We run contract fire crews for industrial sites and need a remote-controlled, battery-powered six-wheeled firefighting robot, to put a heavy water jet where our people can't stand.
A fire engine supplies the water, and the first machines must be with crews next season.

1. We need 30 a year, at a build cost of about €50,000 each.
2. It throws 66 L/s with 1.0 MPa at its inlets, and reaches at least 55 m.
3. It takes our 65 mm hoses with Storz 65 couplings. One burst hose must not stop the jet.
4. The operator aims it 45° to each side and from level to 70° up. It holds its aim without power and can then be turned by hand.
5. The jet must not push it back or tip it over on wet concrete (friction 0.4).
6. It drives at 1.5 m/s, drags 20 m of its charged hoses on the level, and turns on the spot on dry concrete.
7. It works two hours on a charge at a mean of 3 kW.
8. Body and running gear keep 150 mm off the ground at all times.
9. It carries 200 kg of hose and tools on top.
10. It is at most 1.65 m wide, 2.0 m high and 3.2 m long with the jet pipe level and straight ahead, and 1.5 t dry, for our trailers.
11. Electrics are sealed to IP65. With water on, it stands radiant heat of 10 kW/m².
12. It stops and brakes if the radio fails or someone hits its stop button. A dead machine can be towed without opening it.
13. Two people can change the batteries without opening the water line. Our depots must be able to buy wearing parts from trade stock.
14. The maker is a general machinery builder with its own machining, sheet, welding and painting shops. Local suppliers do castings, forgings, mouldings, gears, springs, heat treatment, plating and electronics.

**Design reasoning**

**What the jet asks of the machine**

A long throw needs a solid stream, so I choose a smooth bore over a fog nozzle. At 37 m/s, 66 L/s needs about 1,800 mm², which is a 48 mm bore. That speed takes 0.68 of the 1.0 MPa and leaves 0.32 MPa for valves and bends. The reaction is 66 × 37 = 2.4 kN; with a tenth for surges I design for 2.7 kN.

On wet concrete the machine must weigh at least 2,700 / 0.4 = 6.8 kN, or 690 kg. So lightness is no aim in itself. An aluminium hull would save mass that I can use and would cost more. I take welded mild steel, laser cut and folded, which needs no tooling at 30 a year. I reckon with 1,200 kg dry.

The jet lies 1.29 m up. It tips with 2.7 × 1.29 = 3.5 kN m, against 11.8 kN × 0.717 m = 8.5 kN m about the rear axle, if the mass is centred near the middle axle.

**Six driven wheels that must also scrub round**

Six hub motors would need six inverters, and would sit in the heat and wet. I use two 4 kW gear motors inside a central tub, one for each side, with roller chains to three axles. It steers by driving the sides differently.

The tyres are 660 mm, the axles 717 apart and the track 1,240. Motor speed gives 3,000 / 48 × 15/19 = 49 rpm at the wheels, or 1.7 m/s. Rated torque is 12.7 × 48 × 0.94 × 19/15, about 720 N m a side, with 1,440 for a minute.

Turning on the spot is the hard case. The end wheels scrub sideways while the middle ones only roll, so I put stiffer springs in the middle. At ride height the end springs push with 2.8 kN and the middle ones with 4.0 kN, so the middle pair carries 41%. Then a side needs at most 0.8 × 0.59 × 11.8 kN × 0.717 / 1.24 × 0.33 m = 1,060 N m empty, and 1,240 with 200 kg on top. That fits the one-minute rating, not the continuous one.

Rigid axles would be cheaper, but on rubble they would leave wheels in the air. Each wheel hangs on two equal channel links with a coil-over strut, and moves 56 mm up and 35 down. A bought half shaft, good for 2,300 N m, reaches each hub; even a whole side's peak on one wheel stays below that. At full bump the spring wire sees about 840 MPa, 44% of its 1,900 MPa strength, so the springs are shot-peened and preset.

The peak chain pull is 1,140 N m / 61 mm = 18.7 kN. A 16B chain breaks at 60 kN. An idler on each axle chain slides in a slot to take up wear, and a plastic strip on the floor catches a slack lower run.

**From four hoses to one barrel**

One 65 mm hose would have to carry the water at 20 m/s, and two at 10. Four bring it to 5 m/s. Each inlet has a check valve, so a burst hose can't drain the others. They meet in a 114 mm stainless collector, and an 88.9 × 3 pipe leads forward at 12 m/s. The next smaller pipe, 76.1 × 3, would nearly double the velocity head.

I lay the barrel so that the jet's line crosses both the pan and tilt axes. The motors then hold no recoil. Barrel, nozzle and the water in them ask for about 80 N m at the tilt axis, plus friction. A hydraulic or spur drive would need a brake to hold its aim. A single-start worm on a 50-tooth wheel locks itself at a lead angle of 3.4°, and a 120 W motor gives 13.5 × 50 × 0.37 = 250 N m. Pan and tilt use the same drive, which halves the number of different pieces. With the power off, a crank on the worm's free end moves the aim 7.2° a turn.

The price of that layout is a return bend whose far side stands 300 mm beside the jet: 2,700 × 0.3 = 810 N m. I give it a 5.5 mm wall. Plain bending is 29 MPa, but a bend flattens under load; I estimate 119 MPa at the worst aim, against a yield of 205. The elbow over the pan spindle lies 229 mm below the jet. With the feed pipe's 3 mm it would see 37 MPa of plain bending, and a thinner wall flattens half as much again: 37 × 4.1 × 1.5 = 228 MPa, past the yield. So it has 5.5 mm too, which leaves 22 × 4.1 = 90, and the elbow behind the barrel is the same piece. The return bend and the lower elbow get strain gauges on the first unit.

**Keeping water and current apart in one hull**

The tub holds motors, chains and batteries. Shelves over the wheel arches carry inverters, fuses and the control box. The collector and the screwed pipe joints inside the hull sit in a rear bay behind a splash wall, which drains to an automatic bilge pump. Hull seams are welded without a break; lid and hatches close on foam, squeezed to the thickness of steel washers.

One 120 kg battery would be too wide to pass the feed pipe. Three 40 kg modules each lift out beside it by two handles. Together they hold 15.4 kWh, and share the one-minute peak of 355 A at 118 A each.

Power cables run along the shelves. Cables from the rear bay pass under the splash wall, so water drips off before it reaches the electrics. Pan, tilt and radio leads plug into the lid, and the tilt lead has a loop for the pan range. The stop button cuts the contactor, the inverters' logic supply and the brake coils, so the brakes drop without software. On loss of radio the board opens the contactor and has the inverters drop the brakes. A hung board would do neither, so the radio has a fail-safe relay of its own, as crane remotes have. It lies in series with the stop button, drops when the link fails, and cuts the same three circuits. It also feeds the button's second pole, which enables the pan and tilt motors, so the jet can't go on swinging. Two pull handles on the left side hold the brakes off for towing.

Ten small nozzles outside the hull wet the tyres, front and deck. Their 40 L/min, warmed by 40 K, take away about 110 kW; 10 kW/m² on some 6 m² brings 60.

**Building and opening it**

The hull is welded, leak tested and painted first. Deck, lid and hatches get grit in their paint, except under gaskets, sealing washers and fittings, because someone may have to stand there in the wet. Then come idlers, shafts, motors and chains, the suspension, and the electrics. The welded manifold is lowered in on shimmed feet and pressure tested before the lid closes. Monitor, railing, mast, batteries, the loose rail across their hatch, and wheels follow. Covered hand holes in the tub walls give on to idlers, chain joints and motor bolts. Chains, bearings, seals, wheels, dampers and valves are trade parts.

**Check against the brief**

- Flow and throw: to be tested. I estimate 65 m. The losses in valves and bends must be added up first; if they pass 0.32 MPa, the nozzle must be wider.
- Hoses: met, four Storz 65 inlets with check valves. With one burst and shut off at the engine, three carry the water at 6.6 m/s.
- Aim: met, 45° each way and 0 to 70°, self-locking, with a crank.
- Recoil: met by reckoning, 4.7 kN of grip against 2.7. The brakes hold 4.6 kN a side.
- Speed: met, 1.7 m/s.
- Hose drag: met by reckoning. The water in four hoses weighs 265 kg and drags with 1.6 kN at a friction of 0.6; hose weight and rolling add to that, and the drives pull 4.4 kN.
- Turning on the spot: to be tested. If the machine comes out at 1,300 kg, it takes 1,320 of the 1,440 N m when laden, before losses in chains and tyres, and that for a minute at most. If they use up the rest, the reducer needs a higher ratio; the speed has a tenth to spare.
- Run time: met, 15.4 kWh / 3 kW = 5 hours.
- Clearance: to be tested. It is 175 mm under the lower links at full bump, and the tyres may flatten by 25 before it falls short. Beyond that, the bump stops must be longer.
- Load on top: to be tested. All 200 kg spread over the battery hatch stress it to only about 36 MPa, but the lid's bridge ahead of it narrows to 49 mm behind the monitor and 34 in front, and may sag. It would then need a rib underneath.
- Size: met, 1.47 m wide, 1.76 high and 2.86 long with couplings.
- Mass: met on paper. The budget is 1,200 kg; the pieces add up to nearer 1,300. To be weighed.
- IP65 and heat: to be tested. No nozzle is aimed at the mast, so radio and camera still need one, or heat shields.
- Stop button, brakes and towing: met, 9.2 kN of brake against 4.7 of wet grip, with release handles and towing points outside. The stop on loss of radio is to be tested, also with the board hung, which only the radio's relay can answer.
- Battery change: to be tested. The water line stays closed, but the nearer handle of a module lies almost 0.8 m in from the deck's rear edge, so someone may have to stand on the deck. Nobody may lift 40 kg up there. Each depot's kit therefore has a step and a rolling gantry with a chain hoist, both trade goods. A module passes over the side rail at 1.40 m; with 0.30 for itself, 0.40 for the sling and 0.35 for the hoist that makes 2.45 m, and I ask for 2.6 m under the beam and 2.5 m between the legs. The mast's front stay comes off first, then the rail across the hatch with its two screws, and the tilt lead is unplugged. The middle module must first slide aside, and the front bolts need a jointed socket.
- Trade spares: met for chains, bearings, seals and wheels; missed for the half shafts, the axle and motor sprockets and the worm wheels, whose bores are made to order. Stock sprockets must bolt to hubs that are used again, if 15 teeth leave room for the bolts. Would you take half shafts and worm wheels from the maker's stock?
- Cost: not costed. Mild steel, two drive motors and one worm drive used twice serve it. Quotes for 30 a year must be summed against the €50,000.
- First machines next season: not shown. I must ask for delivery times, first for half shafts and worm wheels.

The weak spots are the chain's margin of 3.2 at peak pull, the idler bearings with a worn chain (an estimated 8.7 kN against 11 kN static), and a cooling spray that works only while the hoses are charged. The first two stay open: chain and bearing life must be worked out before release, and may call for a stronger chain or larger bearings.

**Still missing from the model that follows**

- Needed before work near a fire: the mast's heat protection.
- These hold up only the series: the sprocket hubs, and your answer on the half shafts and worm wheels.

design.py (build123d, millimetres) builds the pieces and their assembly, and ends with product, the parts list, where each made piece names the folder of its shop programs. Its other words: bodies: what moves as one, the first standing still; joins: how the copies of a body hold; joints: a tree, each at 0 in the pose drawn; loops: pins that close a linkage; couples: gears, screws, belts and cables; rolls: how it runs on the floor; springs: their two ends; cables: drawn only; order: each copy with the way it comes from, and how far; show: about six seconds of the product at work; along: threaded on before the wire is fixed; carries: the load of its use; yearly: how many are made in a year; spec: the ratings, loads, sizes and flows of such a product; drives: what moves each axis; tools: tool points with their payload. Part 1 of 6:

FILE: design.py
"""Six-wheeled firefighting robot. x points to its right, y forward, z up; the origin is on the floor under the middle axle."""
import math
from itertools import pairwise

from build123d import *


# Fasteners
CLEAR = {3: 3.4, 4: 4.5, 5: 5.5, 6: 6.6, 8: 9, 10: 11, 12: 13.5, 16: 17.5}  # ISO 273 medium holes
PITCH = {3: 0.5, 4: 0.7, 5: 0.8, 6: 1, 8: 1.25, 10: 1.5, 12: 1.75, 16: 2, 20: 2.5}
CAP_HEAD = {3: (5.5, 2.5), 4: (7, 3), 5: (8.5, 4), 6: (10, 5), 8: (13, 6), 10: (16, 8), 16: (24, 14)}  # ISO 4762: head, key
HEX_HEAD = {10: (16, 6.4), 12: (18, 7.5), 20: (30, 12.5)}  # ISO 4017: flats, height
BONDED_SEAL = {6: (11, 6.7, 1), 12: (18, 12.7, 1.5)}  # outside, lip, thickness
BEND_R = {3: 4, 4: 5, 6: 8, 8: 12, 12: 26}  # inside radius for each sheet thickness
EDGE = 0.5  # broken edge
SEAM = 0.05  # off an edge that is welded to its neighbour
LEAD = 1  # lead-in
SLIP = 0.03  # off a shaft that slides into its bore
SPIGOT_PLAY = 0.06  # off a spigot that centres a flange
FLAT_PLAY = 0.1  # off the flats that drive a hub
TIGHT = 0.01  # on a shaft that is pressed into a bearing
LIP_GRIP = 1  # a seal's lip is so much smaller than its shaft
GROMMET_GRIP = 0.2  # a grommet's bore is smaller than its pipe by this share of the gap that it fills
CORD, CORD_DEPTH, CORD_SLOT = 3.55, 2.85, 4.8  # O-rings, squeezed by a fifth

# Wheels: 26x9-14 tyres on 14x7 rims
TYRE_D, TYRE_W, TYRE_WALL = 660, 230, 10
TREAD_BLOCKS, TREAD_DEPTH, TREAD_GROOVE = 36, 14, 18
RIM_D, RIM_SEAT_D, RIM_W, RIM_LIP, RIM_WALL = 390, 356, 178, 12, 5
RIM_OFFSET, RIM_DISC = 40, 12
RIM_HOLES, RIM_HOLE_D, RIM_HOLE_CIRCLE = 8, 48, 236
WHEEL_BOLTS, WHEEL_CIRCLE, WHEEL_PILOT, WHEEL_PITCH = 5, 114.3, 70, 1.5  # 5 x M12 x 1.5 on 114.3
CONE_D, CONE_HOLE, CONE_ANGLE = 23, 14, 60  # seats of the wheel bolts
CAP_D, CAP_H = 84, 22
TRACK = 1240
AXLE_Z = TYRE_D / 2

# Chain drive, 16B-1
CHAIN_PITCH, ROLLER_D, CHAIN_INSIDE, CHAIN_W, CHAIN_H = 25.4, 15.88, 17.02, 36, 21
AXLE_TEETH, MOTOR_TEETH, TOOTH_W, SPROCKET_WAIST, MOTOR_HUB_D, MOTOR_HUB_L = 19, 15, 16.2, 70, 90, 40
LANE = 45  # between two chains: a joining link passes on either side
SPROCKET_L, SPROCKET_SCREW, SPROCKET_SCREW_L = LANE + TOOTH_W, 10, 16
AXLE_LINKS, MOTOR_LINKS = 76, 44
WHEELBASE = 717  # the idler takes up the rest of the chain
AXLES = (-WHEELBASE, 0, WHEELBASE)

# Wheel ends
SHAFT_D, SHAFT_COLLAR_D, SHAFT_FILLET = 35, 48, 2
WHEEL_BEARING_D, WHEEL_BEARING_W, WHEEL_BEARING_AT = 72, 33, 8  # double-row 35 x 72 x 33, and its depth in the carrier
STUB_SEAT, CARRIER_SEAT = SHAFT_D + 2 * TIGHT, WHEEL_BEARING_D - 4 * TIGHT  # m6, P7
BORE_CLIP_GROOVE, BORE_CLIP_SLOT, BORE_CLIP_T = 75, 2.65, 2.5  # DIN 472, 72
SEAL_D, SEAL_W = 62, 7
CARRIER_T, CARRIER_W, CARRIER_FILLET, EAR_R = 50, 116, 10, 18
CARRIER_BOLTS, CARRIER_DOWELS, DOWEL_D, DOWEL_L, CARRIER_RING = (90, 84), 110, 12, 20, 80
DOWEL_SLOT = (DOWEL_D + 3, DOWEL_D + SLIP)
YOKE_L, YOKE_NOSE_D, YOKE_NOSE_L, YOKE_HUB_D, YOKE_THROAT, YOKE_BOSS_D = 70, 50, 11, 60, 32, 28
YOKE_SPAN, YOKE_EAR, YOKE_EAR_T, TRUNNION_D, HALF_SHAFT_D = 82, 44, 13, 30, 50
SLIDING_SPLINE, PLUNGE = (8, 32, 38, 6), 10  # ISO 14: keys, root, tip, width
HEX_FLATS, HEX_CORNERS, SQUARE_FLATS = 30, 34.6, 36  # the hexagon drives a yoke, the square the sprockets
HEX_AT, SHAFT_END, YOKE_THREAD = 40, 74, (75, 91)  # from the carrier's face
AXLE_BOLT, AXLE_WASHER, HUB_BOLT_L, SHAFT_BOLT_L = 16, (30, 17, 3), 120, 240  # at 200 N m it draws yoke and collar on to the bearing's inner rings with 70 kN
REACH = WHEEL_BEARING_AT + WHEEL_BEARING_W + YOKE_L  # carrier's face to its pivots
HUB_D, HUB_T, HUB_GAP, HUB_PILOT_L = 140, 14, 3, 8
UNIT_BOLTS, UNIT_FLANGE = 92, 16  # UCF207

# Suspension: links
LINK_L, LINK_GAP, LINK_DROOP = 220, 170, 6.5
LINK_T, LINK_INSIDE, LINK_WEB, LINK_END = 6, 120, 36, 20
LINK_WINDOW = (64, 40)
STRUT_AT = 125  # along the upper link
PIN_D, PIN_PLAY, PIN_HEAD_D, PIN_HEAD_T, PIN_TAIL = 20, 0.05, 28, 4, 4
PIN_GROOVE, PIN_SLOT, PIN_END_PLAY = 19, 1.3, 0.5  # DIN 471, 20
BUSH_D, BUSH_L, BUSH_FLANGE_D, BUSH_FLANGE_T = 23, 21.5, 30, 1.5
EYE_D, EYE_W, EYE_NECK_D, SPACER_D = 32, 30, 24, 28
DAMPER_D, DAMPER_PITCH, DAMPER_TOP, DAMPER_END, ROD_D = 46, 1.5, 42, 175, 14
PRELOAD_D, PRELOAD_T, PRELOAD_AT, SPANNER_HOLE, SET_SCREW = 78, 12, 48, 5, 6
SEAT_AT, SEAT_T = 52, 6
SPRING_D, SPRING_WIRE, SPRING_COILS, SPRING_FREE = 76, 12, 6.5, 184
MIDDLE_SPRING_D, MIDDLE_SPRING_WIRE, MIDDLE_SPRING_COILS, MIDDLE_SPRING_FREE = 84, 14, 6.25, 183  # the middle wheels carry more, so that the robot turns more easily on the spot
SPRING_GRADE = "chrome-silicon 54SiCr6, 1900 MPa"  # tempered suspension spring wire
BUMP, REBOUND = 32, 20
STRUT_TOP = Vector(437, 0, 705)
GUSSET_T, GUSSET_GAP, GUSSET_ROOT, GUSSET_R = 10, 31, 130, 20
PAD_W, PAD_H, PAD_T = 130, 55, 6
LINK_RUN, LINK_FALL = LINK_L * math.cos(math.radians(LINK_DROOP)), LINK_L * math.sin(math.radians(LINK_DROOP))
SHAFT_Z = AXLE_Z + LINK_FALL
UPRIGHT_X = TRACK / 2 + RIM_OFFSET - HUB_T - HUB_GAP
OUTER_X = UPRIGHT_X - REACH
INNER_X = OUTER_X - LINK_RUN
STRUT_FOOT = Vector(INNER_X + LINK_RUN * STRUT_AT / LINK_L, 0, SHAFT_Z + LINK_GAP / 2 - LINK_FALL * STRUT_AT / LINK_L)
STRUT_L = (STRUT_TOP - STRUT_FOOT).length
SPRING_FITTED = STRUT_L - PRELOAD_AT - PRELOAD_T - SEAT_AT - SEAT_T

# Tub: inside
TUB_X, TUB_Y, TUB_TOP, WALL_T = INNER_X - REACH, 815, 690, 10  # outer face, half length
FLOOR_Z, FLOOR_T = 254, 6  # its upper face
SHAFT_HOLE, HAND_HOLE, DRAIN_D, DRAIN_RING_T = 56, 140, 16, 1.5
SPROCKET_X = TUB_X - 28  # the shaft's shoulder
RAIL_X, RAIL_T, RAIL_Y = 56, 12, 795
RAIL_WINDOW, RAIL_WINDOW_Y = (160, 110), 530
CROSS_TUBE, CROSS_TUBE_WALL, CROSS_TUBE_Y, CROSS_TUBE_Z = (80, 40), 4, 150, 322
BED_Z, BED_T, BED_W, BED_Y = 483, 12, 260, (170, 352, 580)  # from wall to wall under the battery; it ends at the jack lug, so that a spanner can turn the lock nut
IDLER_TEETH, IDLER_BORE, IDLER_RING_D, IDLER_W = 12, 30, 42, 16  # on a 6206, which bears 11 kN; the chain presses with 2.5 kN when new, and 8.7 kN worn and at peak torque
IDLER_Y, IDLER_Z, IDLER_RANGE = WHEELBASE / 2, 411, (353, 413)  # with a new chain, and at the slot's ends: it takes up 33 of chain
IDLER_FOOT, IDLER_RECESS, IDLER_NECK_D, IDLER_HOLE, IDLER_BOLT_L = (70, 16), (44, 3), 38, 21, (100, 150)  # M20 at 330 N m clamps the foot with 100 kN
IDLER_GROOVE, IDLER_SLOT, IDLER_CLIP, IDLER_END_PLAY = 28.6, 1.6, (36, 1.5), 0.2  # DIN 471, 30
T_SLOT, T_NUT, T_NUT_TONGUE = 22, (35, 35, 14), (21.7, 35, 14)  # DIN 508 M20 x 22
STRIP, STRIP_INSET, STRIP_SCREW_X, STRIP_SCREWS = (68, 160, 4), 14, -22, 80  # a slack lower run lies on it
STRIP_SLEEVE = (8, 6.2, STRIP[2])  # it takes the screw's load off the plastic
HAND_HOLES = [(s * y, z) for y, z in ((IDLER_Y, 380), (520, 565)) for s in (-1, 1)]  # to idlers and joining links; to reducer bolts and jack screw
PUMP_Y, PUMP_D, PUMP_H, PUMP_FOOT_T, PUMP_SCREWS, PUMP_SCREW_Y = -832, 60, 90, 4, 36, 42  # bilge pump
BILGE_BORE, BILGE_TAIL, OUTLET_D, OUTLET_THREAD_L = 19, 25, 25, 16

# Geared motors and battery
GEAR_RATIO, GEAR_H, GEAR_BOX, GEAR_FOOT, GEAR_BOLTS = 48, 95, (170, 190, 200), 16, (220, 140)
GEAR_SLOT, GEAR_NOSE_D, GEAR_NOSE_X, OUTPUT_D = 20, 110, 130, 60
GEAR_WASHER = (35, 13, 5)  # DIN 6340: it bridges the slot in the reducer's foot
OUTPUT_SPLINE, END_WASHER_D, END_WASHER_T = (8, 46, 54, 9), 66, 5  # ISO 14
JACK_X, JACK_Z, JACK_LUG, JACK_GAP, JACK_L = 98, 10, (40, 24), 13, 50  # the screw that tightens the motor chain
MOTOR_D, MOTOR_L, BRAKE_D, BRAKE_L = 160, 230, 145, 70
LEVER_AT, LEVER_L, LEVER_EYE, ABUTMENT_AT = 25, 116, 108, 210  # the brake's hand release, and the lug that holds its cable's sheath
RELEASE_Y, RELEASE_Z, RELEASE_L, RELEASE_PULL, OUTLET_Z = -875, (590, 700), 100, 35, 450  # both release handles, with room to turn, and the bilge outlet, in the left side
MOTOR_CENTRES = 342.5  # 44 links on 19 and 15 teeth
GEAR_Z = BED_Z + GEAR_H
GEAR_Y = math.sqrt(MOTOR_CENTRES ** 2 - (GEAR_Z - SHAFT_Z) ** 2) - WHEELBASE
BATTERY, BATTERY_X, BATTERY_Y = (124, 530, 290), (126, 0, -126), -52  # three modules, each of which lifts out beside the feed pipe
BATTERY_FOOT, BATTERY_BOLTS, BATTERY_HANDLE, BATTERY_HANDLES = (30, 8), (76, 562), (110, 56, 8), 440

# Hull and deck
HULL_X, HULL_REAR, HULL_FRONT, HULL_T = 400, -935, 1005, 4
HULL_BOTTOM, REAR_KNEE, FRONT_KNEE, HULL_HEEL = FLOOR_Z - HULL_T, 335, 450, 868
SHELF_T = 6
DECK_Y, DECK_Z, DECK_T = 30, 930, 6  # its middle, its upper face
HULL_TOP = DECK_Z - DECK_T
BAND_Z, CREASE_Z, SKIRT_T, RELIEF = 770, 840, 3, 2
DECK_NOSE = 405  # half width of the end faces
SCUPPERS, SCUPPER_PITCH, SCUPPER_L, SCUPPER_W = 5, 340, 260, 100  # the deck's hollow edge drains, dries and is painted through them
END_SCUPPER, END_SCUPPER_PITCH = (140, 60), 200
BAND = (647, 788, 1077)  # inside: half width, half length of the side, half length
CROWN_X, CROWN_Y = 583, 980
CROWN = (CROWN_X, CROWN_Y - (CROWN_X - DECK_NOSE) * (BAND[2] - BAND[1]) / (BAND[0] - DECK_NOSE), CROWN_Y)  # the same at the top of the shoulder
OPENING_X, OPENING_Y, OPENING_R = 375, (-885, 950), 30
LID_T, HATCH_T, LID_LAP, LID_SCREW_LAP, LID_SCREW_PITCH = 6, 4, 24, 12, 250
GASKET_T, GASKET_GAP, GASKET_STOP = 2.5, 1.6, (12, 6.4)  # foam, squeezed to the thickness of the ISO 7089 washers that lie in it
GASKET_AT = (GASKET_GAP - GASKET_T) / 2  # it is drawn as cut, in the middle of its gap
LID_Z = DECK_Z + GASKET_GAP + LID_T
BATTERY_HATCH, HATCH, HATCH_Y = (650, 610), (650, 380), (-85, 725)  # clear openings
HATCH_TILT = 32.5  # at this slope the battery hatch is drawn out between cross rail and monitor
HANDLE_X, HANDLE_SCREWS, HANDLE_D, HANDLE_H, HANDLE_THREAD = 290, 120, 12, 40, 12
REFLECTOR, REFLECTOR_PITCH, REFLECTOR_Z = (175, 50, 5), 635, 800
BUTTON_X, BUTTON_Z, GUARD_D, GUARD_BORE, GUARD_T, GUARD_SCREWS, PANEL_HOLE = 295, (645, 508), 132, 88, 10, 110, 22.3
DISC_T, GUARD_THREAD = 1, 6
SOCKET_AT, SOCKET_D, SOCKET_HOLE = (-198, 544), 70, 40
PLATE_AT, PLATE = (-254, 412), (155, 90, 1)
LAMP_X, LAMP_Z, RADAR_Z, HEAT_SENSOR_Z, TOW_X, TOW_Z, STUD_D = 280, 660, 600, 720, 300, 510, 16  # front fittings
TOW_BAR, TOW_BAR_T, REAR_BAR_T, REAR_TOW_AT = (60, 80), 8, 16, 44  # the rear sockets for screw-in eyes lie so far down the slope under the knee
BEACONS, PUCK_AT = ((100, -800), (357, -457)), (-60, -790)
BREATHER_AT, BREATHER_THREAD, MONITOR_HOLE = (-300, 470), 10, 232

# Railing and mast
POST, POST_WALL, POSTS, POST_PITCH, POST_X, POST_Y = 25, 1.5, 9, 170, 548, -30
RAILING_Z, FOOT_W, FOOT_T, FOOT_SCREWS = 1340, 44, 6, (-3.5, -1.5, 1.5, 3.5)
GATE_X, GATE_TUBE, GATE_BAR, GATE_Z = 295, 20, 16, (950, 1185)
FRONT_GATE_X, FRONT_BAR_X = 355, 485
GATE_FOOT, GATE_FOOT_X, GATE_FOOT_SCREWS = (24, 64), 430, 44
LUG, LUG_T, LUG_HOLE = 20, 5, 6
CLEAT, CLEAT_HOLE, HEAD_HOLE, RAIL_PLAY = (36, 20, 6), 20, 12, 1  # the cross rail lies loose on two cleats, and comes off for the battery's hoist
MAST_Y, MAST_D, MAST_WALL, MAST_TOP, MAST_PLATE_D, MAST_PLATE_T, MAST_SCREWS = -525, 25, 2, 1640, 90, 4, 66
CAMERA_SCREWS, STAY_CIRCLE, CAMERA_BASE, CAMERA_AXIS, CAMERA_D, CAMERA_L = 46, 76, (62, 20), 62, 60, 85
VIDEO_AT, VIDEO_D, VIDEO_L = (-18, -11), 12, 16  # the camera's M12 socket
RADIO, RADIO_Z, RADIO_SCREWS, RADIO_PLATE_T, AERIAL_X, AERIAL_L = (140, 60, 210), 1210, (100, 150), 3, -45, 370
RADIO_PANEL, RADIO_PANEL_DEPTH, FEEDER_SOCKET, FEEDER_AT = (90, 110), 1.5, (14, 12), (52, -72)  # the sunk panel in its face, and the socket of the aerial's lead
POST_L = RAILING_Z - POST - DECK_Z - FOOT_T
SIDE_RAIL_L = (POSTS - 1) * POST_PITCH + POST
GATE_W, FRONT_GATE_W = (POST_X - POST / 2 - x - GATE_TUBE for x in (GATE_X, FRONT_GATE_X))
GATE_Y = [POST_Y + s * (POSTS - 1) * POST_PITCH / 2 for s in (-1, 1)]
GATE_FOOT_T = GATE_Z[0] - GATE_TUBE / 2 - DECK_Z

# Waterway: inside
INLET_X, INLET_Z, INLET_D, INLET_BORE, INLET_HOLE = (-305, -140, 140, 305), 840, 76, 62, 84
PIPE_THREAD, PIPE_PITCH, PIPE_THREAD_L, PIPE_RELIEF = 75.2, 2.309, 22, 6  # G2 1/2
PIPE_SEAL_T, PIPE_SEAL_GAP = 3, 2.4  # a flat seal lies in each socket
COLLECTOR_Y, COLLECTOR_D, COLLECTOR_WALL, COLLECTOR_L = -640, 114.3, 3, 696
COLLECTOR_CAP_T, COLLECTOR_CAP_W, COLLECTOR_FOOT, COLLECTOR_SCREW_AT, COLLECTOR_SCREWS = 8, 120, 68, 40, 60
DRIP_X, DRIP_D, DRIP_BORE, DRIP_PITCH, DRIP_THREAD_L, DRIP_L, DRIP_HOLE = 240, 21, 14, 1.814, 14, 120, 28  # G1/2: the drain on the right, the spray's feed on the left
NIPPLE_D, NIPPLE_SET, NIPPLE_L = 70, 40, 74  # it starts so far from the collector's axis
VALVE_D, VALVE_L = 92, 100
TIE_Y, TIE_W, TIE_T, U_BOLT, U_BOLT_LEG = -865, 36, 10, 10, 62  # a bar and two U-bolts keep each pair of inlets from unscrewing
INLET_END, COUPLING_D, COUPLING_L, TAIL_L = -1078, 98, 40, 60
HOSE_BORE, HOSE_D, SLEEVE_D = 65, 72, 80
HOSE_SAG, HOSE_BEND, HOSE_SWEEP = 28, 500, 1500  # degrees of fall, radius at the top and at the floor
PIPE_D, PIPE_WALL, ELBOW_R, FEED_SET, SET_IN = 88.9, 3, 76.2, 28, 0.4  # 3 inch, short-radius elbows
BEND_WALL = 5.5  # schedule 40S, for the monitor's bends, which the jet's reaction flattens
FLANGE_D, FLANGE_T, FLANGE_CIRCLE, FLANGE_BOLTS = 220, 20, 180, 8  # DN100 PN16
PEDESTAL_T, PEDESTAL_L, PEDESTAL_X, PEDESTAL_FOOT, PEDESTAL_BOLTS, PEDESTAL_HOLE = 8, 260, 230, 75, (544, 190), 130
MOUNT_HOLE, MOUNT_WASHER, MOUNT_SHIM, SEALED_HOLE = 22, (44, 13.5, 4), (50, 50, 3), 12.5  # each foot of the manifold floats 5 each way on its M12 bolts, and is shimmed to the shelf
SPLASH_Y, SPLASH_T, SPLASH_X, SPLASH_LAP, SPLASH_GAP = -556, 3, 140, 45, 6  # a wall keeps all screwed pipe joints from the electrics; its laps drip into the bilge
SPLASH_SEAL = (2 * OPENING_X - 2, 30, 12)
RIB_GAP, RIB_H, RIB_BOSS = 200, 50, 124
MONITOR_Y = 385
RISER_Z = INLET_Z + ELBOW_R
SHELF_Z = TUB_TOP + SHELF_T
SOLE_Z = SHELF_Z + MOUNT_SHIM[2]
PIPE_ENGAGED = PIPE_THREAD_L - PIPE_SEAL_GAP
VALVE_Y = COLLECTOR_Y - NIPPLE_SET - NIPPLE_L + PIPE_ENGAGED  # its outlet face
INLET_START = VALVE_Y - VALVE_L + PIPE_ENGAGED

# Cooling spray, all outside the hull: a valve in the left wheel arch feeds a line of nozzles in the deck's hollow edge
SPRAY_VALVE_D, SPRAY_VALVE_L, SPRAY_BORE, SPRAY_HOSE_D, SPRAY_TAIL = 50, 100, 10, 14, 22
SPRAY_BODY, SPRAY_STUD_L, SPRAY_ORIFICE = 24, 14, 1.8  # 4 L/min at 8 bar
TYRE_SPRAYS, NOSE_SPRAY, DECK_SPRAY = [(608, y + 60) for y in AXLES], (HULL_X / 2, (HULL_FRONT + DECK_Y + BAND[2]) / 2), (465, MONITOR_Y)
SPRAY_RISER, SPRAY_RISER_HOLE, SPRAY_GLAND_AT = (430, -590), 22, (-350, -510)

# Worm drives, the same for pan and tilt
MODULE, WHEEL_TEETH, WHEEL_FACE, WORM_D, WORM_L, FLANK_ANGLE, BACKLASH = 3, 50, 32, 50, 54, 20, 0.25  # lead angle 3.4 degrees
WORM_CENTRES = (MODULE * WHEEL_TEETH + WORM_D) / 2
CASE, CASE_H, CASE_BOSS, CASE_R, CASE_POCKET, CASE_FLOOR, CASE_SCREWS = 180, 68, 72, 26, 164, 10, 128
RING_BORE, RING_D, RING_W, RING_SUNK, RING_SHOULDER, RING_LIP = 100, 140, 20, 14, 110, 128  # 61920
RING_SEAT = RING_D - 2 * TIGHT
WORM_BEARING_BORE, WORM_BEARING_D, WORM_BEARING_W = 20, 47, 14  # 7204
WORM_BEARING_SEAT = WORM_BEARING_D - 2 * TIGHT
WORM_SHIM_T, WORM_PLAY = 0.6, 0.05  # a shim under each end plate is picked from 0.3 to 0.8, to leave the worm under 0.1 of end play
END_FACE = CASE / 2 + WORM_SHIM_T
WORM_BORE, WORM_NECK, WORM_END, WORM_SOCKET, WORM_PIN_D, WORM_PIN_AT, WORM_SLOT = 58, 28, 108, 18, 4, 102, (4, 10)
CRANK_FLATS, CRANK_L = 17, 14  # for a socket and crank, when the power has failed
END_PLATE_T, END_PLATE_BORE, END_SEAT, END_SCREWS, END_THREAD = 24, 36, 60, (54, 52), 13
GEARMOTOR_D, GEARMOTOR_L, GEARMOTOR_FLANGE, GEARMOTOR_SHAFT, GEARMOTOR_JOURNAL = 62, 124, 6, 12, 20
COVER_T, COVER_SPIGOT, COVER_SKIRT, COVER_SKIRT_D = 10, 8, 16, 152
STOP_T, STOP_W, STOP_PLAY, STOP_TIP, STOP_NOSE, STOP_ANGLE = 10, 41, 1.5, 62, 10, 47  # half the nose, and the travel each way, in degrees
NOTCH_FLOOR, NOTCH_R = 56, 6
COVER_SPIGOT_D = CASE_POCKET - 2 * SPIGOT_PLAY
SPINDLE_BORE, NOSE_D, NOSE_START, NOSE_END, COLLAR_D, COLLAR_T, SPINDLE_TOP = 80, 92, -23, -36, 134, 10, 96
NOSE_PLAY, WEEP_D, WEEP_Z = 0.4, 5, -21  # only the O-ring touches the bore; what passes it runs out ahead of the bearing
SNAP_GROOVE, SNAP_SLOT, SNAP_D, SNAP_T = 96.5, 3.15, 107, 3  # groove to DIN 471, 100
WHEEL_HUB_D, WHEEL_KEY_W, WHEEL_KEY_H, WHEEL_KEY_L, KEY_DEPTH = 122, 12, 8, 40, 5  # DIN 6885
WHEEL_KEYWAY_TOP = RING_BORE / 2 + WHEEL_KEY_H - KEY_DEPTH + 0.3
BASE_T, BASE_SPIGOT_D, BASE_SPIGOT_L, BASE_SINK_D, BASE_SINK, BASE_THREAD = 30, 120, 14, 26, 17, 17
BASE_GROOVE = -BASE_T - (BASE_SPIGOT_L + CORD_SLOT) / 2
SWIVEL_D, SWIVEL_T, SWIVEL_HUB_D, SWIVEL_NECK_D, SWIVEL_L = 204, 14, 156, 108, 52
TILT_CLOCK = -5 * 360 / WHEEL_TEETH  # the tilt spindle stands five teeth off the middle of its stops
PAN_Z = RISER_Z + FLANGE_T + BASE_T
TILT_Z = PAN_Z + SPINDLE_TOP + 3 * ELBOW_R
TILT_X = -ELBOW_R - SPINDLE_TOP
LEG_L = SPINDLE_TOP + SWIVEL_L

# Barrel
BARREL_D, BARREL_WALL, BARREL_L, NOZZLE_BORE, NOZZLE_L, NOZZLE_TAPER = 76, 2, 860, 48, 90, 30
HOLDER_D, HOLDER_BORE, HOLDER_L, HOLDER_TAPER = 108, 80, 255, 40
BARREL_THREAD, BARREL_PITCH, BARREL_THREAD_L, BARREL_RELIEF = 84, 2, 24, 4
FERRULE_D, FERRULE_T, FERRULE_NECK_D, FERRULE_NECK = 94, 12, 81, 6  # the neck holds the O-ring
HOLDER_Y = MONITOR_Y + ELBOW_R + FERRULE_T
BARREL_Y = HOLDER_Y + HOLDER_L + FERRULE_T

# Electrics on the shelves
SHELF_X = 290
INVERTER, INVERTER_SCREWS, INVERTER_Y = (150, 200, 65), (130, 180), (-440, 634)  # right, left
CONTACTOR_D, CONTACTOR_H, CONTACTOR_SCREWS, CONTACTOR_POSTS, CONTACTOR_Y = 60, 72, 80, 30, -210
FUSE, FUSE_SCREWS, FUSE_POSTS, FUSE_Y = (40, 100, 36), 120, 60, -70
TAP_FUSE, TAP_SCREWS, TAP_POSTS, TAP_X = (24, 50, FUSE[2]), 70, 30, 345
TAP_Y = FUSE_Y - (FUSE_POSTS - TAP_POSTS) / 2
CONVERTER, CONVERTER_SCREWS, CONVERTER_Y = (110, 130, 45), 150, 130
CONVERTER_POSTS = [(30, -40), (-30, -40), (0, 40)]  # plus, minus, and the two-pole socket of its output
BOX, BOX_T, BOX_AT, BOX_FLOOR, BOX_SCREWS = (132, 254, 76), 3, (-284, -200), (150, 350), (110, 326)  # inside of the walls
BOX_RIM_T, BOX_SCREW_PITCH = 8, 110
BOX_GLAND, SHELF_GLAND, GLAND_NUT_T = (50, 55, 12, 36), (16, 20, 8, 22), 6  # thread, flats, length of thread, height
BOARD, BOARD_HOLES, STANDOFF_D, STANDOFF_H, STANDOFF_THREAD = (120, 170, 2), (110, 160), 4.2, 10, 6
FRONT_SOCKETS = {"right lamp": (48, -8), "left lamp": (48, 8), "radar": (-48, -10), "left inverter": (-48, 8), "pan": (-34, 70), "supply": (0, 70), "tilt": (34, 70)}  # on the board, in their cables' order round the gland
REAR_SOCKETS = {"contactor": (39, -52), "rear beacon": (39, -70), "side beacon": (13, -70), "radio": (-13, -70), "satellite": (-39, -70), "right inverter": (-39, -52), "bilge pump": (-13, -52), "stop": (13, -52),
                "spray valve": (45, -30)}
LEAD_D = dict.fromkeys(FRONT_SOCKETS | REAR_SOCKETS, 5) | dict.fromkeys(("stop", "radio", "left inverter", "right inverter"), 6) | dict.fromkeys(("supply", "pan", "tilt"), 8)
DECK_SOCKETS, DECK_SOCKET_H, DECK_SOCKET_TAIL, DECK_PLUG_TOP = ((280, 400), (-300, 290), (-80, -490)), 10, 10, 45  # pan, tilt and radio unplug from the lid
CABLE_BEND, LOOM_R, PLUG_LOOP, PLUG_SEAT = 3.2, 15, 54, 9  # bend radius in diameters; ring of cables in a gland; their height over the shelf in the box; a plug's back over the board
UNDER_Z, POWER_Z, OVER_Z = 676, 830, 904  # cable lanes: under the splash wall, beside the feed pipe, over it
EDGE_X, EDGE_Z, CROSSING_Y = 200, 712, 232  # they keep out of the battery's way, along the shelves' edges and across ahead of its hatch

TO_X, FROM_X, TO_Y, FROM_Y, DOWN = Rot(0, 90, 0), Rot(0, -90, 0), Rot(-90, 0, 0), Rot(90, 0, 0), Rot(180, 0, 0)  # where z is turned to
BASE = (Align.CENTER, Align.CENTER, Align.MIN)
TOP = (Align.CENTER, Align.CENTER, Align.MAX)


def polar(radius, angle):
    return radius * math.cos(math.radians(angle)), radius * math.sin(math.radians(angle))


def grid(across, along):
    return [(i * across / 2, j * along / 2) for i in (-1, 1) for j in (-1, 1)]


def ring_of(circle, count, start=0):
    return [polar(circle / 2, start + 360 * k / count) for k in range(count)]


def outline(plane, points):
    with BuildSketch(plane) as sketch:
        Polygon(*points, align=None)
    return sketch.sketch


def lathe(*steps):
    """Half the section of a round piece about z, through (diameter, z), (diameter, z, chamfer) or (diameter, z, radius, "round")."""
    with BuildSketch(Plane.XZ) as sketch:
        Polygon(*[(step[0] / 2, step[1]) for step in steps], align=None)
        for d, z, size, *rounded in (step for step in steps if len(step) > 2):
            corner = sketch.vertices().sort_by_distance((d / 2, z, 0))[0]
            if rounded:
                fillet(corner, size)
            else:
                chamfer(corner, size)
    return sketch.sketch


def strip(plane, points, thick):
    """The section of a bent sheet: one face runs through the points, and the metal lies to their left."""
    line = [Vector(p) for p in points]
    left = [(b - a).normalized().rotate(Axis.Z, 90) for a, b in pairwise(line)]
    back = [p + (a + b) * (thick / (1 + a.dot(b))) for p, a, b in zip(line, [left[0], *left], [*left, left[-1]])]
    with BuildSketch(plane) as sketch:
        Polygon(*line, *back[::-1], align=None)
        for near, far, (a, b) in zip(line[1:], back[1:], pairwise(left)):
            outer, inner = (near, far) if a.cross(b).Z > 0 else (far, near)
            fillet(sketch.vertices().sort_by_distance(outer)[0], BEND_R[thick] + thick)
            fillet(sketch.vertices().sort_by_distance(inner)[0], BEND_R[thick])
    return sketch.sketch


def blind_thread(size, depth):
    """A blind tapped hole down from z = 0, drilled three pitches deeper than its thread."""
    core, floor = round(size - PITCH[size], 1), -depth - 3 * PITCH[size]
    with BuildPart() as hole:
        revolve(lathe((0, 0), (size, 0), (size, -depth), (core, -depth), (core, floor), (0, floor - 0.3 * core)), Axis.Z)
    return hole.part


def reamed_socket(d, depth):
    """A blind reamed hole down from z = 0, drilled 2 deeper."""
    with BuildPart() as hole:
        revolve(lathe((0, 0), (d, 0), (d, -depth), (d - 0.2, -depth), (d - 0.2, -depth - 2), (0, -depth - 2 - 0.3 * d)), Axis.Z)
    return hole.part


def lead_in(bore):
    """The chamfer at the mouth of a bore that opens up through z = 0."""
    with BuildPart() as mouth:
        Cone(bore / 2 - EDGE, bore / 2 + EDGE, 2 * EDGE, align=TOP)
    return mouth.part


def make_ring(outside, bore, length):
    with BuildPart() as ring:
        Cylinder(outside / 2, length, align=BASE)
        Hole(bore / 2)
    return ring.part


def make_square_tube(width, height, wall, length):
    with BuildPart() as tube:
        with BuildSketch():
            RectangleRounded(width, height, 2 * wall)
            RectangleRounded(width - 2 * wall, height - 2 * wall, wall, mode=Mode.SUBTRACT)
        extrude(amount=length)
    return tube.part


# ---------------------------------------------------------------- tub, hull and deck

CARRIER_HOLES = [(y + v, SHAFT_Z + u) for y in AXLES for u, v in grid(*CARRIER_BOLTS)]
DOWEL_HOLES = [(y, SHAFT_Z + s * CARRIER_DOWELS / 2) for y in AXLES for s in (-1, 1)]
CHAIN_COVER_SCREWS = ring_of(HAND_HOLE + 2 * LID_SCREW_LAP, 4, 45)
CHAIN_COVER_HOLES = [(y + u, z + v) for y, z in HAND_HOLES for u, v in CHAIN_COVER_SCREWS]
UNIT_HOLES = [(y + u, SHAFT_Z + v) for y in AXLES for u, v in grid(UNIT_BOLTS, UNIT_BOLTS)]
CHAIN_X = [SPROCKET_X - TOOTH_W / 2 - k * LANE for k in (0, 1)]
SPANS = [(CHAIN_X[1], -IDLER_Y), (CHAIN_X[0], IDLER_Y)]  # the middle of each axle chain on the right side
STRIP_HOLES = [(STRIP_SCREW_X, s * STRIP_SCREWS / 2) for s in (-1, 1)]
FLOOR_HOLES = [(s * (x - STRIP_INSET + u), s * (y + v)) for s in (1, -1) for x, y in SPANS for u, v in STRIP_HOLES]
PUMP_HOLES = [(s * PUMP_SCREWS / 2, PUMP_Y + PUMP_SCREW_Y) for s in (-1, 1)]
GEAR_HOLES = [(u, GEAR_Y + v) for u, v in grid(*GEAR_BOLTS)]
BATTERY_HOLES = [(x + u, BATTERY_Y + v) for x in BATTERY_X for u, v in grid(*BATTERY_BOLTS)]
BED_HOLES = GEAR_HOLES + [(x, -abs(y)) for x, y in BATTERY_HOLES]  # both beds are drilled alike
PEDESTAL_HOLES = [(u, MONITOR_Y + v) for u, v in grid(*PEDESTAL_BOLTS)]
COLLECTOR_HOLES = [(u, COLLECTOR_Y + v) for u, v in grid(COLLECTOR_L - 2 * COLLECTOR_SCREW_AT, COLLECTOR_SCREWS)]
MOUNT_HOLES = PEDESTAL_HOLES + COLLECTOR_HOLES
INVERTER_HOLES = [(s * SHELF_X + u, y + v) for s, y in zip((1, -1), INVERTER_Y) for u, v in grid(*INVERTER_SCREWS)]
SWITCHGEAR = [(SHELF_X, CONTACTOR_Y, CONTACTOR_SCREWS), (SHELF_X, FUSE_Y, FUSE_SCREWS), (TAP_X, TAP_Y, TAP_SCREWS), (SHELF_X, CONVERTER_Y, CONVERTER_SCREWS)]
SWITCHGEAR_HOLES = [(x, y + e * gap / 2) for x, y, gap in SWITCHGEAR for e in (-1, 1)]
BOX_HOLES = [(BOX_AT[0] + u, BOX_AT[1] + v) for u, v in grid(*BOX_SCREWS)]
OPENING_MID, OPENING = sum(OPENING_Y) / 2, (2 * OPENING_X, OPENING_Y[1] - OPENING_Y[0])
RAILING_HOLES = [(s * POST_X, POST_Y + k * POST_PITCH) for s in (1, -1) for k in FOOT_SCREWS]
GATE_HOLES = [(u, y + v) for y in GATE_Y for u, v in grid(2 * GATE_FOOT_X, GATE_FOOT_SCREWS)]
LID_FITTINGS = [*DECK_SOCKETS, *BEACONS, PUCK_AT, BREATHER_AT]
MAST_HOLES = [(u, MAST_Y + v) for u, v in ring_of(MAST_SCREWS, 4, 45)]
GUARD_HOLES = [(BUTTON_X + e * GUARD_SCREWS / 2, z) for z in BUTTON_Z for e in (-1, 1)]
FRONT_FITTINGS = [(-LAMP_X, LAMP_Z), (LAMP_X, LAMP_Z), (0, RADAR_Z), (0, HEAT_SENSOR_Z), (-TOW_X, TOW_Z), (TOW_X, TOW_Z)]


def rim_screws(opening, pitch=LID_SCREW_PITCH):
    """Screws round an opening, evenly spaced along its sides and its ends."""
    x, y = opening[0] / 2 + LID_SCREW_LAP, opening[1] / 2 + LID_SCREW_LAP
    run = y - OPENING_R
    along, across = math.ceil(2 * run / pitch), math.ceil(2 * x / pitch)
    return [(s * x, run * (2 * k / along - 1)) for s in (-1, 1) for k in range(along + 1)] + [(x * (2 * k / across - 1), s * y) for s in (-1, 1) for k in range(1, across)]


LID_HOLES = [(u, OPENING_MID + v) for u, v in rim_screws(OPENING)]
HATCH_OPENINGS = list(zip((BATTERY_HATCH, HATCH), HATCH_Y))
HATCH_HOLES = [(u, y + v) for opening, y in HATCH_OPENINGS for u, v in rim_screws(opening)]


def make_tub_wall():
    with BuildPart() as wall:
        with BuildSketch(Plane.YZ):
            with Locations((0, (FLOOR_Z + TUB_TOP) / 2)):
                Rectangle(2 * TUB_Y, TUB_TOP - FLOOR_Z)
            with Locations([(y, SHAFT_Z) for y in AXLES]):
                Circle(SHAFT_HOLE / 2, mode=Mode.SUBTRACT)
            with Locations(CARRIER_HOLES):
                Circle(10 / 2, mode=Mode.SUBTRACT)  # M10
            with Locations(DOWEL_HOLES):
                Circle(DOWEL_D / 2, mode=Mode.SUBTRACT)
            with Locations(HAND_HOLES):
                Circle(HAND_HOLE / 2, mode=Mode.SUBTRACT)
            with Locations(CHAIN_COVER_HOLES):
                Circle(6 / 2, mode=Mode.SUBTRACT)  # M6
        extrude(amount=-WALL_T)
    return wall.part


def make_tub_floor():
    with BuildPart() as floor:
        Box(2 * TUB_X, 2 * TUB_Y, FLOOR_T, align=TOP)
        Hole(DRAIN_D / 2)  # M16 x 1.5 drain
        with Locations(PUMP_HOLES + FLOOR_HOLES):
            Hole(6 / 2)  # M6
    return floor.part


def make_bearing_rail():
    with BuildPart() as rail:
        with BuildSketch(Plane.YZ):
            with Locations((0, (FLOOR_Z + BED_Z - BED_T) / 2)):
                Rectangle(2 * RAIL_Y, BED_Z - BED_T - FLOOR_Z)
            with Locations([(y, SHAFT_Z) for y in AXLES]):
                Circle(SHAFT_HOLE / 2, mode=Mode.SUBTRACT)
            with Locations((0, SHAFT_Z)):
                with GridLocations(2 * RAIL_WINDOW_Y, 0, 2, 1):
                    RectangleRounded(*RAIL_WINDOW, OPENING_R, mode=Mode.SUBTRACT)
            with Locations([(s * CROSS_TUBE_Y, CROSS_TUBE_Z) for s in (-1, 1)]):
                RectangleRounded(CROSS_TUBE[0] + 2 * SEAM, CROSS_TUBE[1] + 2 * SEAM, 2 * CROSS_TUBE_WALL, mode=Mode.SUBTRACT)
            with Locations([(s * IDLER_Y, sum(IDLER_RANGE) / 2) for s in (-1, 1)]):
                SlotCenterToCenter(IDLER_RANGE[1] - IDLER_RANGE[0] + T_NUT[1], T_SLOT, rotation=90, mode=Mode.SUBTRACT)
            with Locations([(s * RAIL_Y / 3, FLOOR_Z) for s in (-1, 1)]):
                Circle(DRAIN_D, mode=Mode.SUBTRACT)  # bilge water passes here
            with Locations(UNIT_HOLES):
                Circle(12 / 2, mode=Mode.SUBTRACT)  # M12
        extrude(amount=-RAIL_T)
    return rail.part


def make_cross_tube():
    return make_square_tube(CROSS_TUBE[1], CROSS_TUBE[0], CROSS_TUBE_WALL, 2 * (TUB_X - WALL_T))


def make_motor_bed():
    start, step, end = BED_Y
    with BuildPart() as bed:
        with BuildSketch() as plan:
            with Locations((0, -start)):
                Rectangle(2 * (TUB_X - WALL_T), step - start, align=(Align.CENTER, Align.MAX))
                Rectangle(BED_W, end - start, align=(Align.CENTER, Align.MAX))
            fillet(plan.vertices().filter_by_position(Axis.X, -BED_W / 2 - 1, BED_W / 2 + 1), BED_T)
            with Locations(BED_HOLES):
                Circle(12 / 2, mode=Mode.SUBTRACT)  # M12
        extrude(amount=-BED_T)
    return bed.part


def make_jack_lug():
    with BuildPart() as lug:
        with BuildSketch() as face:
            with Locations((0, -JACK_Z)):
                Rectangle(*JACK_LUG, align=(Align.CENTER, Align.MIN))
            fillet(face.vertices().group_by(Axis.Y)[-1], JACK_Z)
            Circle(10 / 2, mode=Mode.SUBTRACT)  # M10
        extrude(amount=BED_T)
    return lug.part


def make_bulkhead():
    with BuildPart() as bulkhead:
        Box(HULL_X - HULL_T - TUB_X + WALL_T, HULL_T, TUB_TOP - FLOOR_Z, align=(Align.MIN, Align.CENTER, Align.MIN))
    return bulkhead.part


def make_shelf(side):
    """The floor over the wheel arch, on the right (1) or the left (-1)."""
    with BuildPart() as shelf:
        with BuildSketch():
            with Locations((side * (TUB_X - WALL_T + HULL_X - HULL_T) / 2, 0)):
                Rectangle(HULL_X - HULL_T - TUB_X + WALL_T, 2 * (TUB_Y + HULL_T))
            with Locations([p for p in MOUNT_HOLES if p[0] * side > 0]):
                Circle(SEALED_HOLE / 2, mode=Mode.SUBTRACT)
            with Locations((side * DRIP_X, COLLECTOR_Y)):
                Circle(DRIP_HOLE / 2, mode=Mode.SUBTRACT)
            if side < 0:
                with Locations(SPRAY_GLAND_AT):
                    Circle(SHELF_GLAND[0] / 2, mode=Mode.SUBTRACT)  # M16 x 1.5
            with Locations([p for p in INVERTER_HOLES + SWITCHGEAR_HOLES + BOX_HOLES if p[0] * side > 0]):
                Circle(6 / 2, mode=Mode.SUBTRACT)  # M6
        extrude(amount=SHELF_T)
    return shelf.part


def make_right_shelf():
    return make_shelf(1)


def make_left_shelf():
    return make_shelf(-1)


def make_splash_wall():  # it stands on a shelf, and leaves the middle free for the geared motor to pass
    with BuildPart() as wall:
        Box(HULL_X - HULL_T - SPLASH_X, HULL_TOP - SHELF_Z, SPLASH_T, align=(Align.CENTER, Align.MIN, Align.MIN))
    return wall.part


def make_splash_seal():
    with BuildPart() as seal:
        Box(*SPLASH_SEAL, align=BASE)
    return seal.part


def make_strut_gusset():
    x, z = STRUT_TOP.X, STRUT_TOP.Z
    with BuildPart() as gusset:
        with BuildSketch(Plane.XZ) as side:
            Polygon((TUB_X, TUB_TOP - GUSSET_ROOT), (TUB_X + GUSSET_R, TUB_TOP - GUSSET_ROOT), (x + GUSSET_R, TUB_TOP), (x + GUSSET_R, z + GUSSET_R),
                    (HULL_X + PAD_T, TUB_TOP + PAD_H - PAD_T), (HULL_X + PAD_T, TUB_TOP), (TUB_X, TUB_TOP), align=None)
            fillet(side.vertices().group_by(Axis.X)[-1], GUSSET_R * 0.75)
            with Locations((x, z)):
                Circle(PIN_D / 2 + 0.15, mode=Mode.SUBTRACT)
        extrude(amount=GUSSET_T / 2, both=True)
    return gusset.part


def make_strut_pad():
    """It leads the strut's thrust from the gussets' ears into the hull's side."""
    with BuildPart() as pad:
        with BuildSketch():
            RectangleRounded(PAD_W, PAD_H, PAD_T)
        extrude(amount=PAD_T)
    return pad.part


REAR_LINE = [(HULL_REAR, HULL_TOP), (HULL_REAR, REAR_KNEE), (-HULL_HEEL, HULL_BOTTOM), (-TUB_Y, HULL_BOTTOM)]
FRONT_LINE = [(TUB_Y, HULL_BOTTOM), (HULL_HEEL, HULL_BOTTOM), (HULL_FRONT, FRONT_KNEE), (HULL_FRONT, HULL_TOP)]
HEEL_SLOPE = math.degrees(math.atan2(-HULL_HEEL - HULL_REAR, REAR_KNEE - HULL_BOTTOM))
HEEL = Pos(0, HULL_REAR, REAR_KNEE) * Rot(HEEL_SLOPE, 0, 0) * Pos(0, 0, -REAR_TOW_AT) * FROM_Y


def make_hull_side():
    with BuildPart() as side:
        with BuildSketch(Plane.YZ) as shape:
            Polygon(*REAR_LINE, (-TUB_Y, TUB_TOP), (TUB_Y, TUB_TOP), *FRONT_LINE, align=None)
            fillet([shape.vertices().sort_by_distance(p)[0] for p in REAR_LINE[1:3] + FRONT_LINE[1:3]], BEND_R[HULL_T] + HULL_T)
        extrude(amount=HULL_T / 2, both=True)
    return side.part


def make_left_hull_side():
    with BuildPart() as side:
        add(make_hull_side())
        with Locations([Pos(0, RELEASE_Y, z) * TO_X for z in RELEASE_Z]):
            Hole(STUD_D / 2 + EDGE)
        with Locations(Pos(0, RELEASE_Y, OUTLET_Z) * TO_X):
            Hole(OUTLET_D / 2 + EDGE)
    return side.part


def make_rear_panel():
    with BuildPart() as panel:
        extrude(strip(Plane.YZ, REAR_LINE, HULL_T), HULL_X - HULL_T, both=True)
        with BuildSketch(Plane.XZ.offset(-HULL_REAR)):
            with Locations([(x, INLET_Z) for x in INLET_X]):
                Circle(INLET_HOLE / 2)
            with Locations([(BUTTON_X, z) for z in BUTTON_Z]):
                Circle(PANEL_HOLE / 2)
            with Locations(GUARD_HOLES):
                Circle(CLEAR[4] / 2)
            with Locations(SOCKET_AT):
                Circle(SOCKET_HOLE / 2 + EDGE)
        extrude(amount=-HULL_T, mode=Mode.SUBTRACT)
        with BuildSketch(Plane(HEEL)), Locations(ring_of(2 * TOW_X, 2)):
            Circle(STUD_D / 2 + EDGE)  # towing sockets
        extrude(amount=-HULL_T, mode=Mode.SUBTRACT)
    return panel.part


def make_front_panel():
    with BuildPart() as panel:
        extrude(strip(Plane.YZ, FRONT_LINE, HULL_T), HULL_X - HULL_T, both=True)
        with BuildSketch(Plane.XZ.offset(-HULL_FRONT)):
            with Locations(FRONT_FITTINGS):
                Circle(STUD_D / 2 + EDGE)
        extrude(amount=HULL_T, mode=Mode.SUBTRACT)
    return panel.part


def make_towing_bar():
    deep, high = TOW_BAR
    with BuildPart() as bar:
        extrude(strip(Plane.YZ, [(-deep, -high / 2), (0, -high / 2), (0, high / 2)], TOW_BAR_T), HULL_X - HULL_T, both=True)
        with Locations([Pos(s * TOW_X, 0, 0) * TO_Y for s in (-1, 1)]):
            Hole(STUD_D / 2 + EDGE)
    return bar.part


def make_rear_towing_bar():
    with BuildPart() as bar:
        Box(2 * (HULL_X - HULL_T), TOW_BAR[0], REAR_BAR_T, align=BASE)
        with Locations(ring_of(2 * TOW_X, 2)):
            Hole(STUD_D / 2)  # M16, for eye bolts DIN 580
    return bar.part


def octagon(half_width, half_side, half_length):
    """The deck's corners about its middle, counterclockwise from the left end of the rear face."""
    half = [(-DECK_NOSE, -half_length), (DECK_NOSE, -half_length), (half_width, -half_side), (half_width, half_side)]
    return [Vector(s * x, s * y) for s in (1, -1) for x, y in half]

def skirt_place(k):
    """Where face k of the deck's edge lies: x runs along it, y points inward."""
    a, b = octagon(*BAND)[k], octagon(*BAND)[(k + 1) % 8]
    return Location(Plane((a + b) / 2, x_dir=b - a, z_dir=(0, 0, 1)))


def make_skirt(k, inlets=()):
    """Face k of the deck's edge: an upright band and a sloping shoulder, mitred to its neighbours."""
    frame = Plane(skirt_place(k))
    half = frame.to_local_coords(octagon(*BAND)[k + 1]).X - SEAM
    start, end = (frame.to_local_coords(p) for p in octagon(*CROWN)[k:k + 2])
    rise = Vector(0, start.Y, HULL_TOP - CREASE_Z)
    shoulder = Plane((0, 0, CREASE_Z), x_dir=(1, 0, 0), z_dir=Vector(1, 0, 0).cross(rise))
    relief = [(1, CREASE_Z - SKIRT_T), (-2 * SKIRT_T, CREASE_Z - SKIRT_T), *[tuple(shoulder.from_local_coords((0, SKIRT_T, out)))[1:] for out in (2 * SKIRT_T, -1)]]
    with BuildPart() as skirt:
        extrude(strip(Plane.YZ, [(0, BAND_Z), (0, CREASE_Z), (start.Y, HULL_TOP)], SKIRT_T), half, both=True)
        for way, tip in ((-1, start.X + SEAM), (1, end.X - SEAM)):
            if half - abs(tip) > RELIEF:
                extrude(outline(shoulder, [(way * half, 0), (way * half, rise.length), (tip, rise.length)]), SKIRT_T, both=True, mode=Mode.SUBTRACT)
            extrude(outline(Plane.YZ.offset(way * half), relief), RELIEF, both=True, mode=Mode.SUBTRACT)  # filled by the weld
        if inlets:
            with BuildSketch(Plane.XZ):
                with Locations([(x, INLET_Z + INLET_HOLE / 2) for x in inlets]):
                    SlotCenterToCenter(INLET_HOLE + 2 * SKIRT_T, INLET_HOLE, rotation=90)
            extrude(amount=2 * SKIRT_T, both=True, mode=Mode.SUBTRACT)
            with BuildSketch(shoulder):
                with Locations([(x, 0) for x in inlets]):
                    SlotOverall(INLET_HOLE * rise.length / rise.Z, INLET_HOLE, rotation=90)
            extrude(amount=SKIRT_T + EDGE, both=True, mode=Mode.SUBTRACT)
    return skirt.part


def make_rear_skirt():
    return make_skirt(0, INLET_X)


def make_front_skirt():
    return make_skirt(0)


def make_right_corner_skirt():
    return make_skirt(1)


def make_side_skirt():
    return make_skirt(2)


def make_left_corner_skirt():
    return make_skirt(3)


def make_deck_soffit():
    """One half of the deck's underside, between hull and band."""
    with BuildPart() as soffit:
        with BuildSketch():
            with Locations((0, DECK_Y)):
                Polygon(*octagon(*BAND), align=None)
            with Locations((0, (HULL_REAR + HULL_FRONT) / 2)):
                Rectangle(2 * HULL_X, HULL_FRONT - HULL_REAR, mode=Mode.SUBTRACT)
            split(bisect_by=Plane.YZ)
            with Locations(((HULL_X + BAND[0]) / 2, DECK_Y)), GridLocations(0, SCUPPER_PITCH, 1, SCUPPERS):
                SlotOverall(SCUPPER_L, SCUPPER_W, rotation=90, mode=Mode.SUBTRACT)
            with Locations([(HULL_X / 2, (end + DECK_Y + s * BAND[2]) / 2) for s, end in ((-1, HULL_REAR), (1, HULL_FRONT))]):
                with GridLocations(END_SCUPPER_PITCH, 0, 2, 1):
                    SlotOverall(*END_SCUPPER, mode=Mode.SUBTRACT)
            with Locations(*TYRE_SPRAYS, NOSE_SPRAY):
                Circle(STUD_D / 2 + EDGE, mode=Mode.SUBTRACT)
            with Locations(SPRAY_RISER):
                Circle(SPRAY_RISER_HOLE / 2, mode=Mode.SUBTRACT)
        extrude(amount=SKIRT_T / 2, both=True)
    return soffit.part


def make_deck_plate():
    with BuildPart() as deck:
        with BuildSketch():
            with Locations((0, DECK_Y)):
                Polygon(*octagon(*CROWN), align=None)
            with Locations((0, OPENING_MID)):
                RectangleRounded(*OPENING, OPENING_R, mode=Mode.SUBTRACT)
            with Locations(LID_HOLES + RAILING_HOLES + GATE_HOLES):
                Circle(6 / 2, mode=Mode.SUBTRACT)  # M6
            with Locations([(s * DECK_SPRAY[0], DECK_SPRAY[1]) for s in (-1, 1)]):
                Circle(STUD_D / 2 + EDGE, mode=Mode.SUBTRACT)
        extrude(amount=-DECK_T)
    return deck.part


COVER_HOLE = 7  # M6, ISO 273 coarse


def cover_outline(opening, hole=COVER_HOLE, pitch=LID_SCREW_PITCH):
    with BuildSketch() as sketch:
        RectangleRounded(opening[0] + 2 * LID_LAP, opening[1] + 2 * LID_LAP, OPENING_R + LID_LAP)
        with Locations(rim_screws(opening, pitch)):
            Circle(hole / 2, mode=Mode.SUBTRACT)
    return sketch.sketch


def make_gasket(opening, pitch=LID_SCREW_PITCH):
    with BuildPart() as gasket:
        with BuildSketch():
            add(cover_outline(opening, GASKET_STOP[0], pitch))
            RectangleRounded(*opening, OPENING_R, mode=Mode.SUBTRACT)
        extrude(amount=GASKET_T)
    return gasket.part


def make_lid_gasket():
    return make_gasket(OPENING)


def make_hatch_gasket():
    return make_gasket(HATCH)


def make_battery_hatch_gasket():
    return make_gasket(BATTERY_HATCH)


def make_deck_lid():
    with BuildPart() as lid:
        with BuildSketch():
            with Locations((0, OPENING_MID)):
                add(cover_outline(OPENING))
            for opening, y in HATCH_OPENINGS:
                with Locations((0, y)):
                    RectangleRounded(*opening, OPENING_R, mode=Mode.SUBTRACT)
            with Locations((0, MONITOR_Y)):
                Circle(MONITOR_HOLE / 2, mode=Mode.SUBTRACT)
            with Locations(HATCH_HOLES + MAST_HOLES):
                Circle(6 / 2, mode=Mode.SUBTRACT)  # M6
            with Locations(LID_FITTINGS):
                Circle(STUD_D / 2, mode=Mode.SUBTRACT)  # M16 x 1.5
        extrude(amount=-LID_T)
    return lid.part


def make_hatch(opening=HATCH):
    with BuildPart() as hatch:
        extrude(cover_outline(opening), HATCH_T)
        with Locations(grid(2 * HANDLE_X, HANDLE_SCREWS)):
            Hole(CLEAR[6] / 2)
    return hatch.part


def make_battery_hatch():
    return make_hatch(BATTERY_HATCH)


def make_chain_cover():
    with BuildPart() as cover:
        Cylinder(HAND_HOLE / 2 + LID_LAP, HATCH_T, align=BASE)
        with Locations(CHAIN_COVER_SCREWS):
            Hole(COVER_HOLE / 2)
    return cover.part


def make_chain_cover_gasket():
    with BuildPart() as gasket:
        Cylinder(HAND_HOLE / 2 + LID_LAP, GASKET_T, align=BASE)
        Hole(HAND_HOLE / 2)
        with Locations(CHAIN_COVER_SCREWS):
            Hole(GASKET_STOP[0] / 2)
    return gasket.part


def make_guard_ring():
    with BuildPart() as ring:
        revolve(lathe((GUARD_BORE, 0, EDGE), (GUARD_D, 0, EDGE), (GUARD_D, GUARD_T, 2), (GUARD_BORE, GUARD_T, 2)), Axis.Z)
        with Locations([Pos(p) * DOWN for p in ring_of(GUARD_SCREWS, 2)]):
            add(blind_thread(4, GUARD_THREAD), mode=Mode.SUBTRACT)
    return ring.part
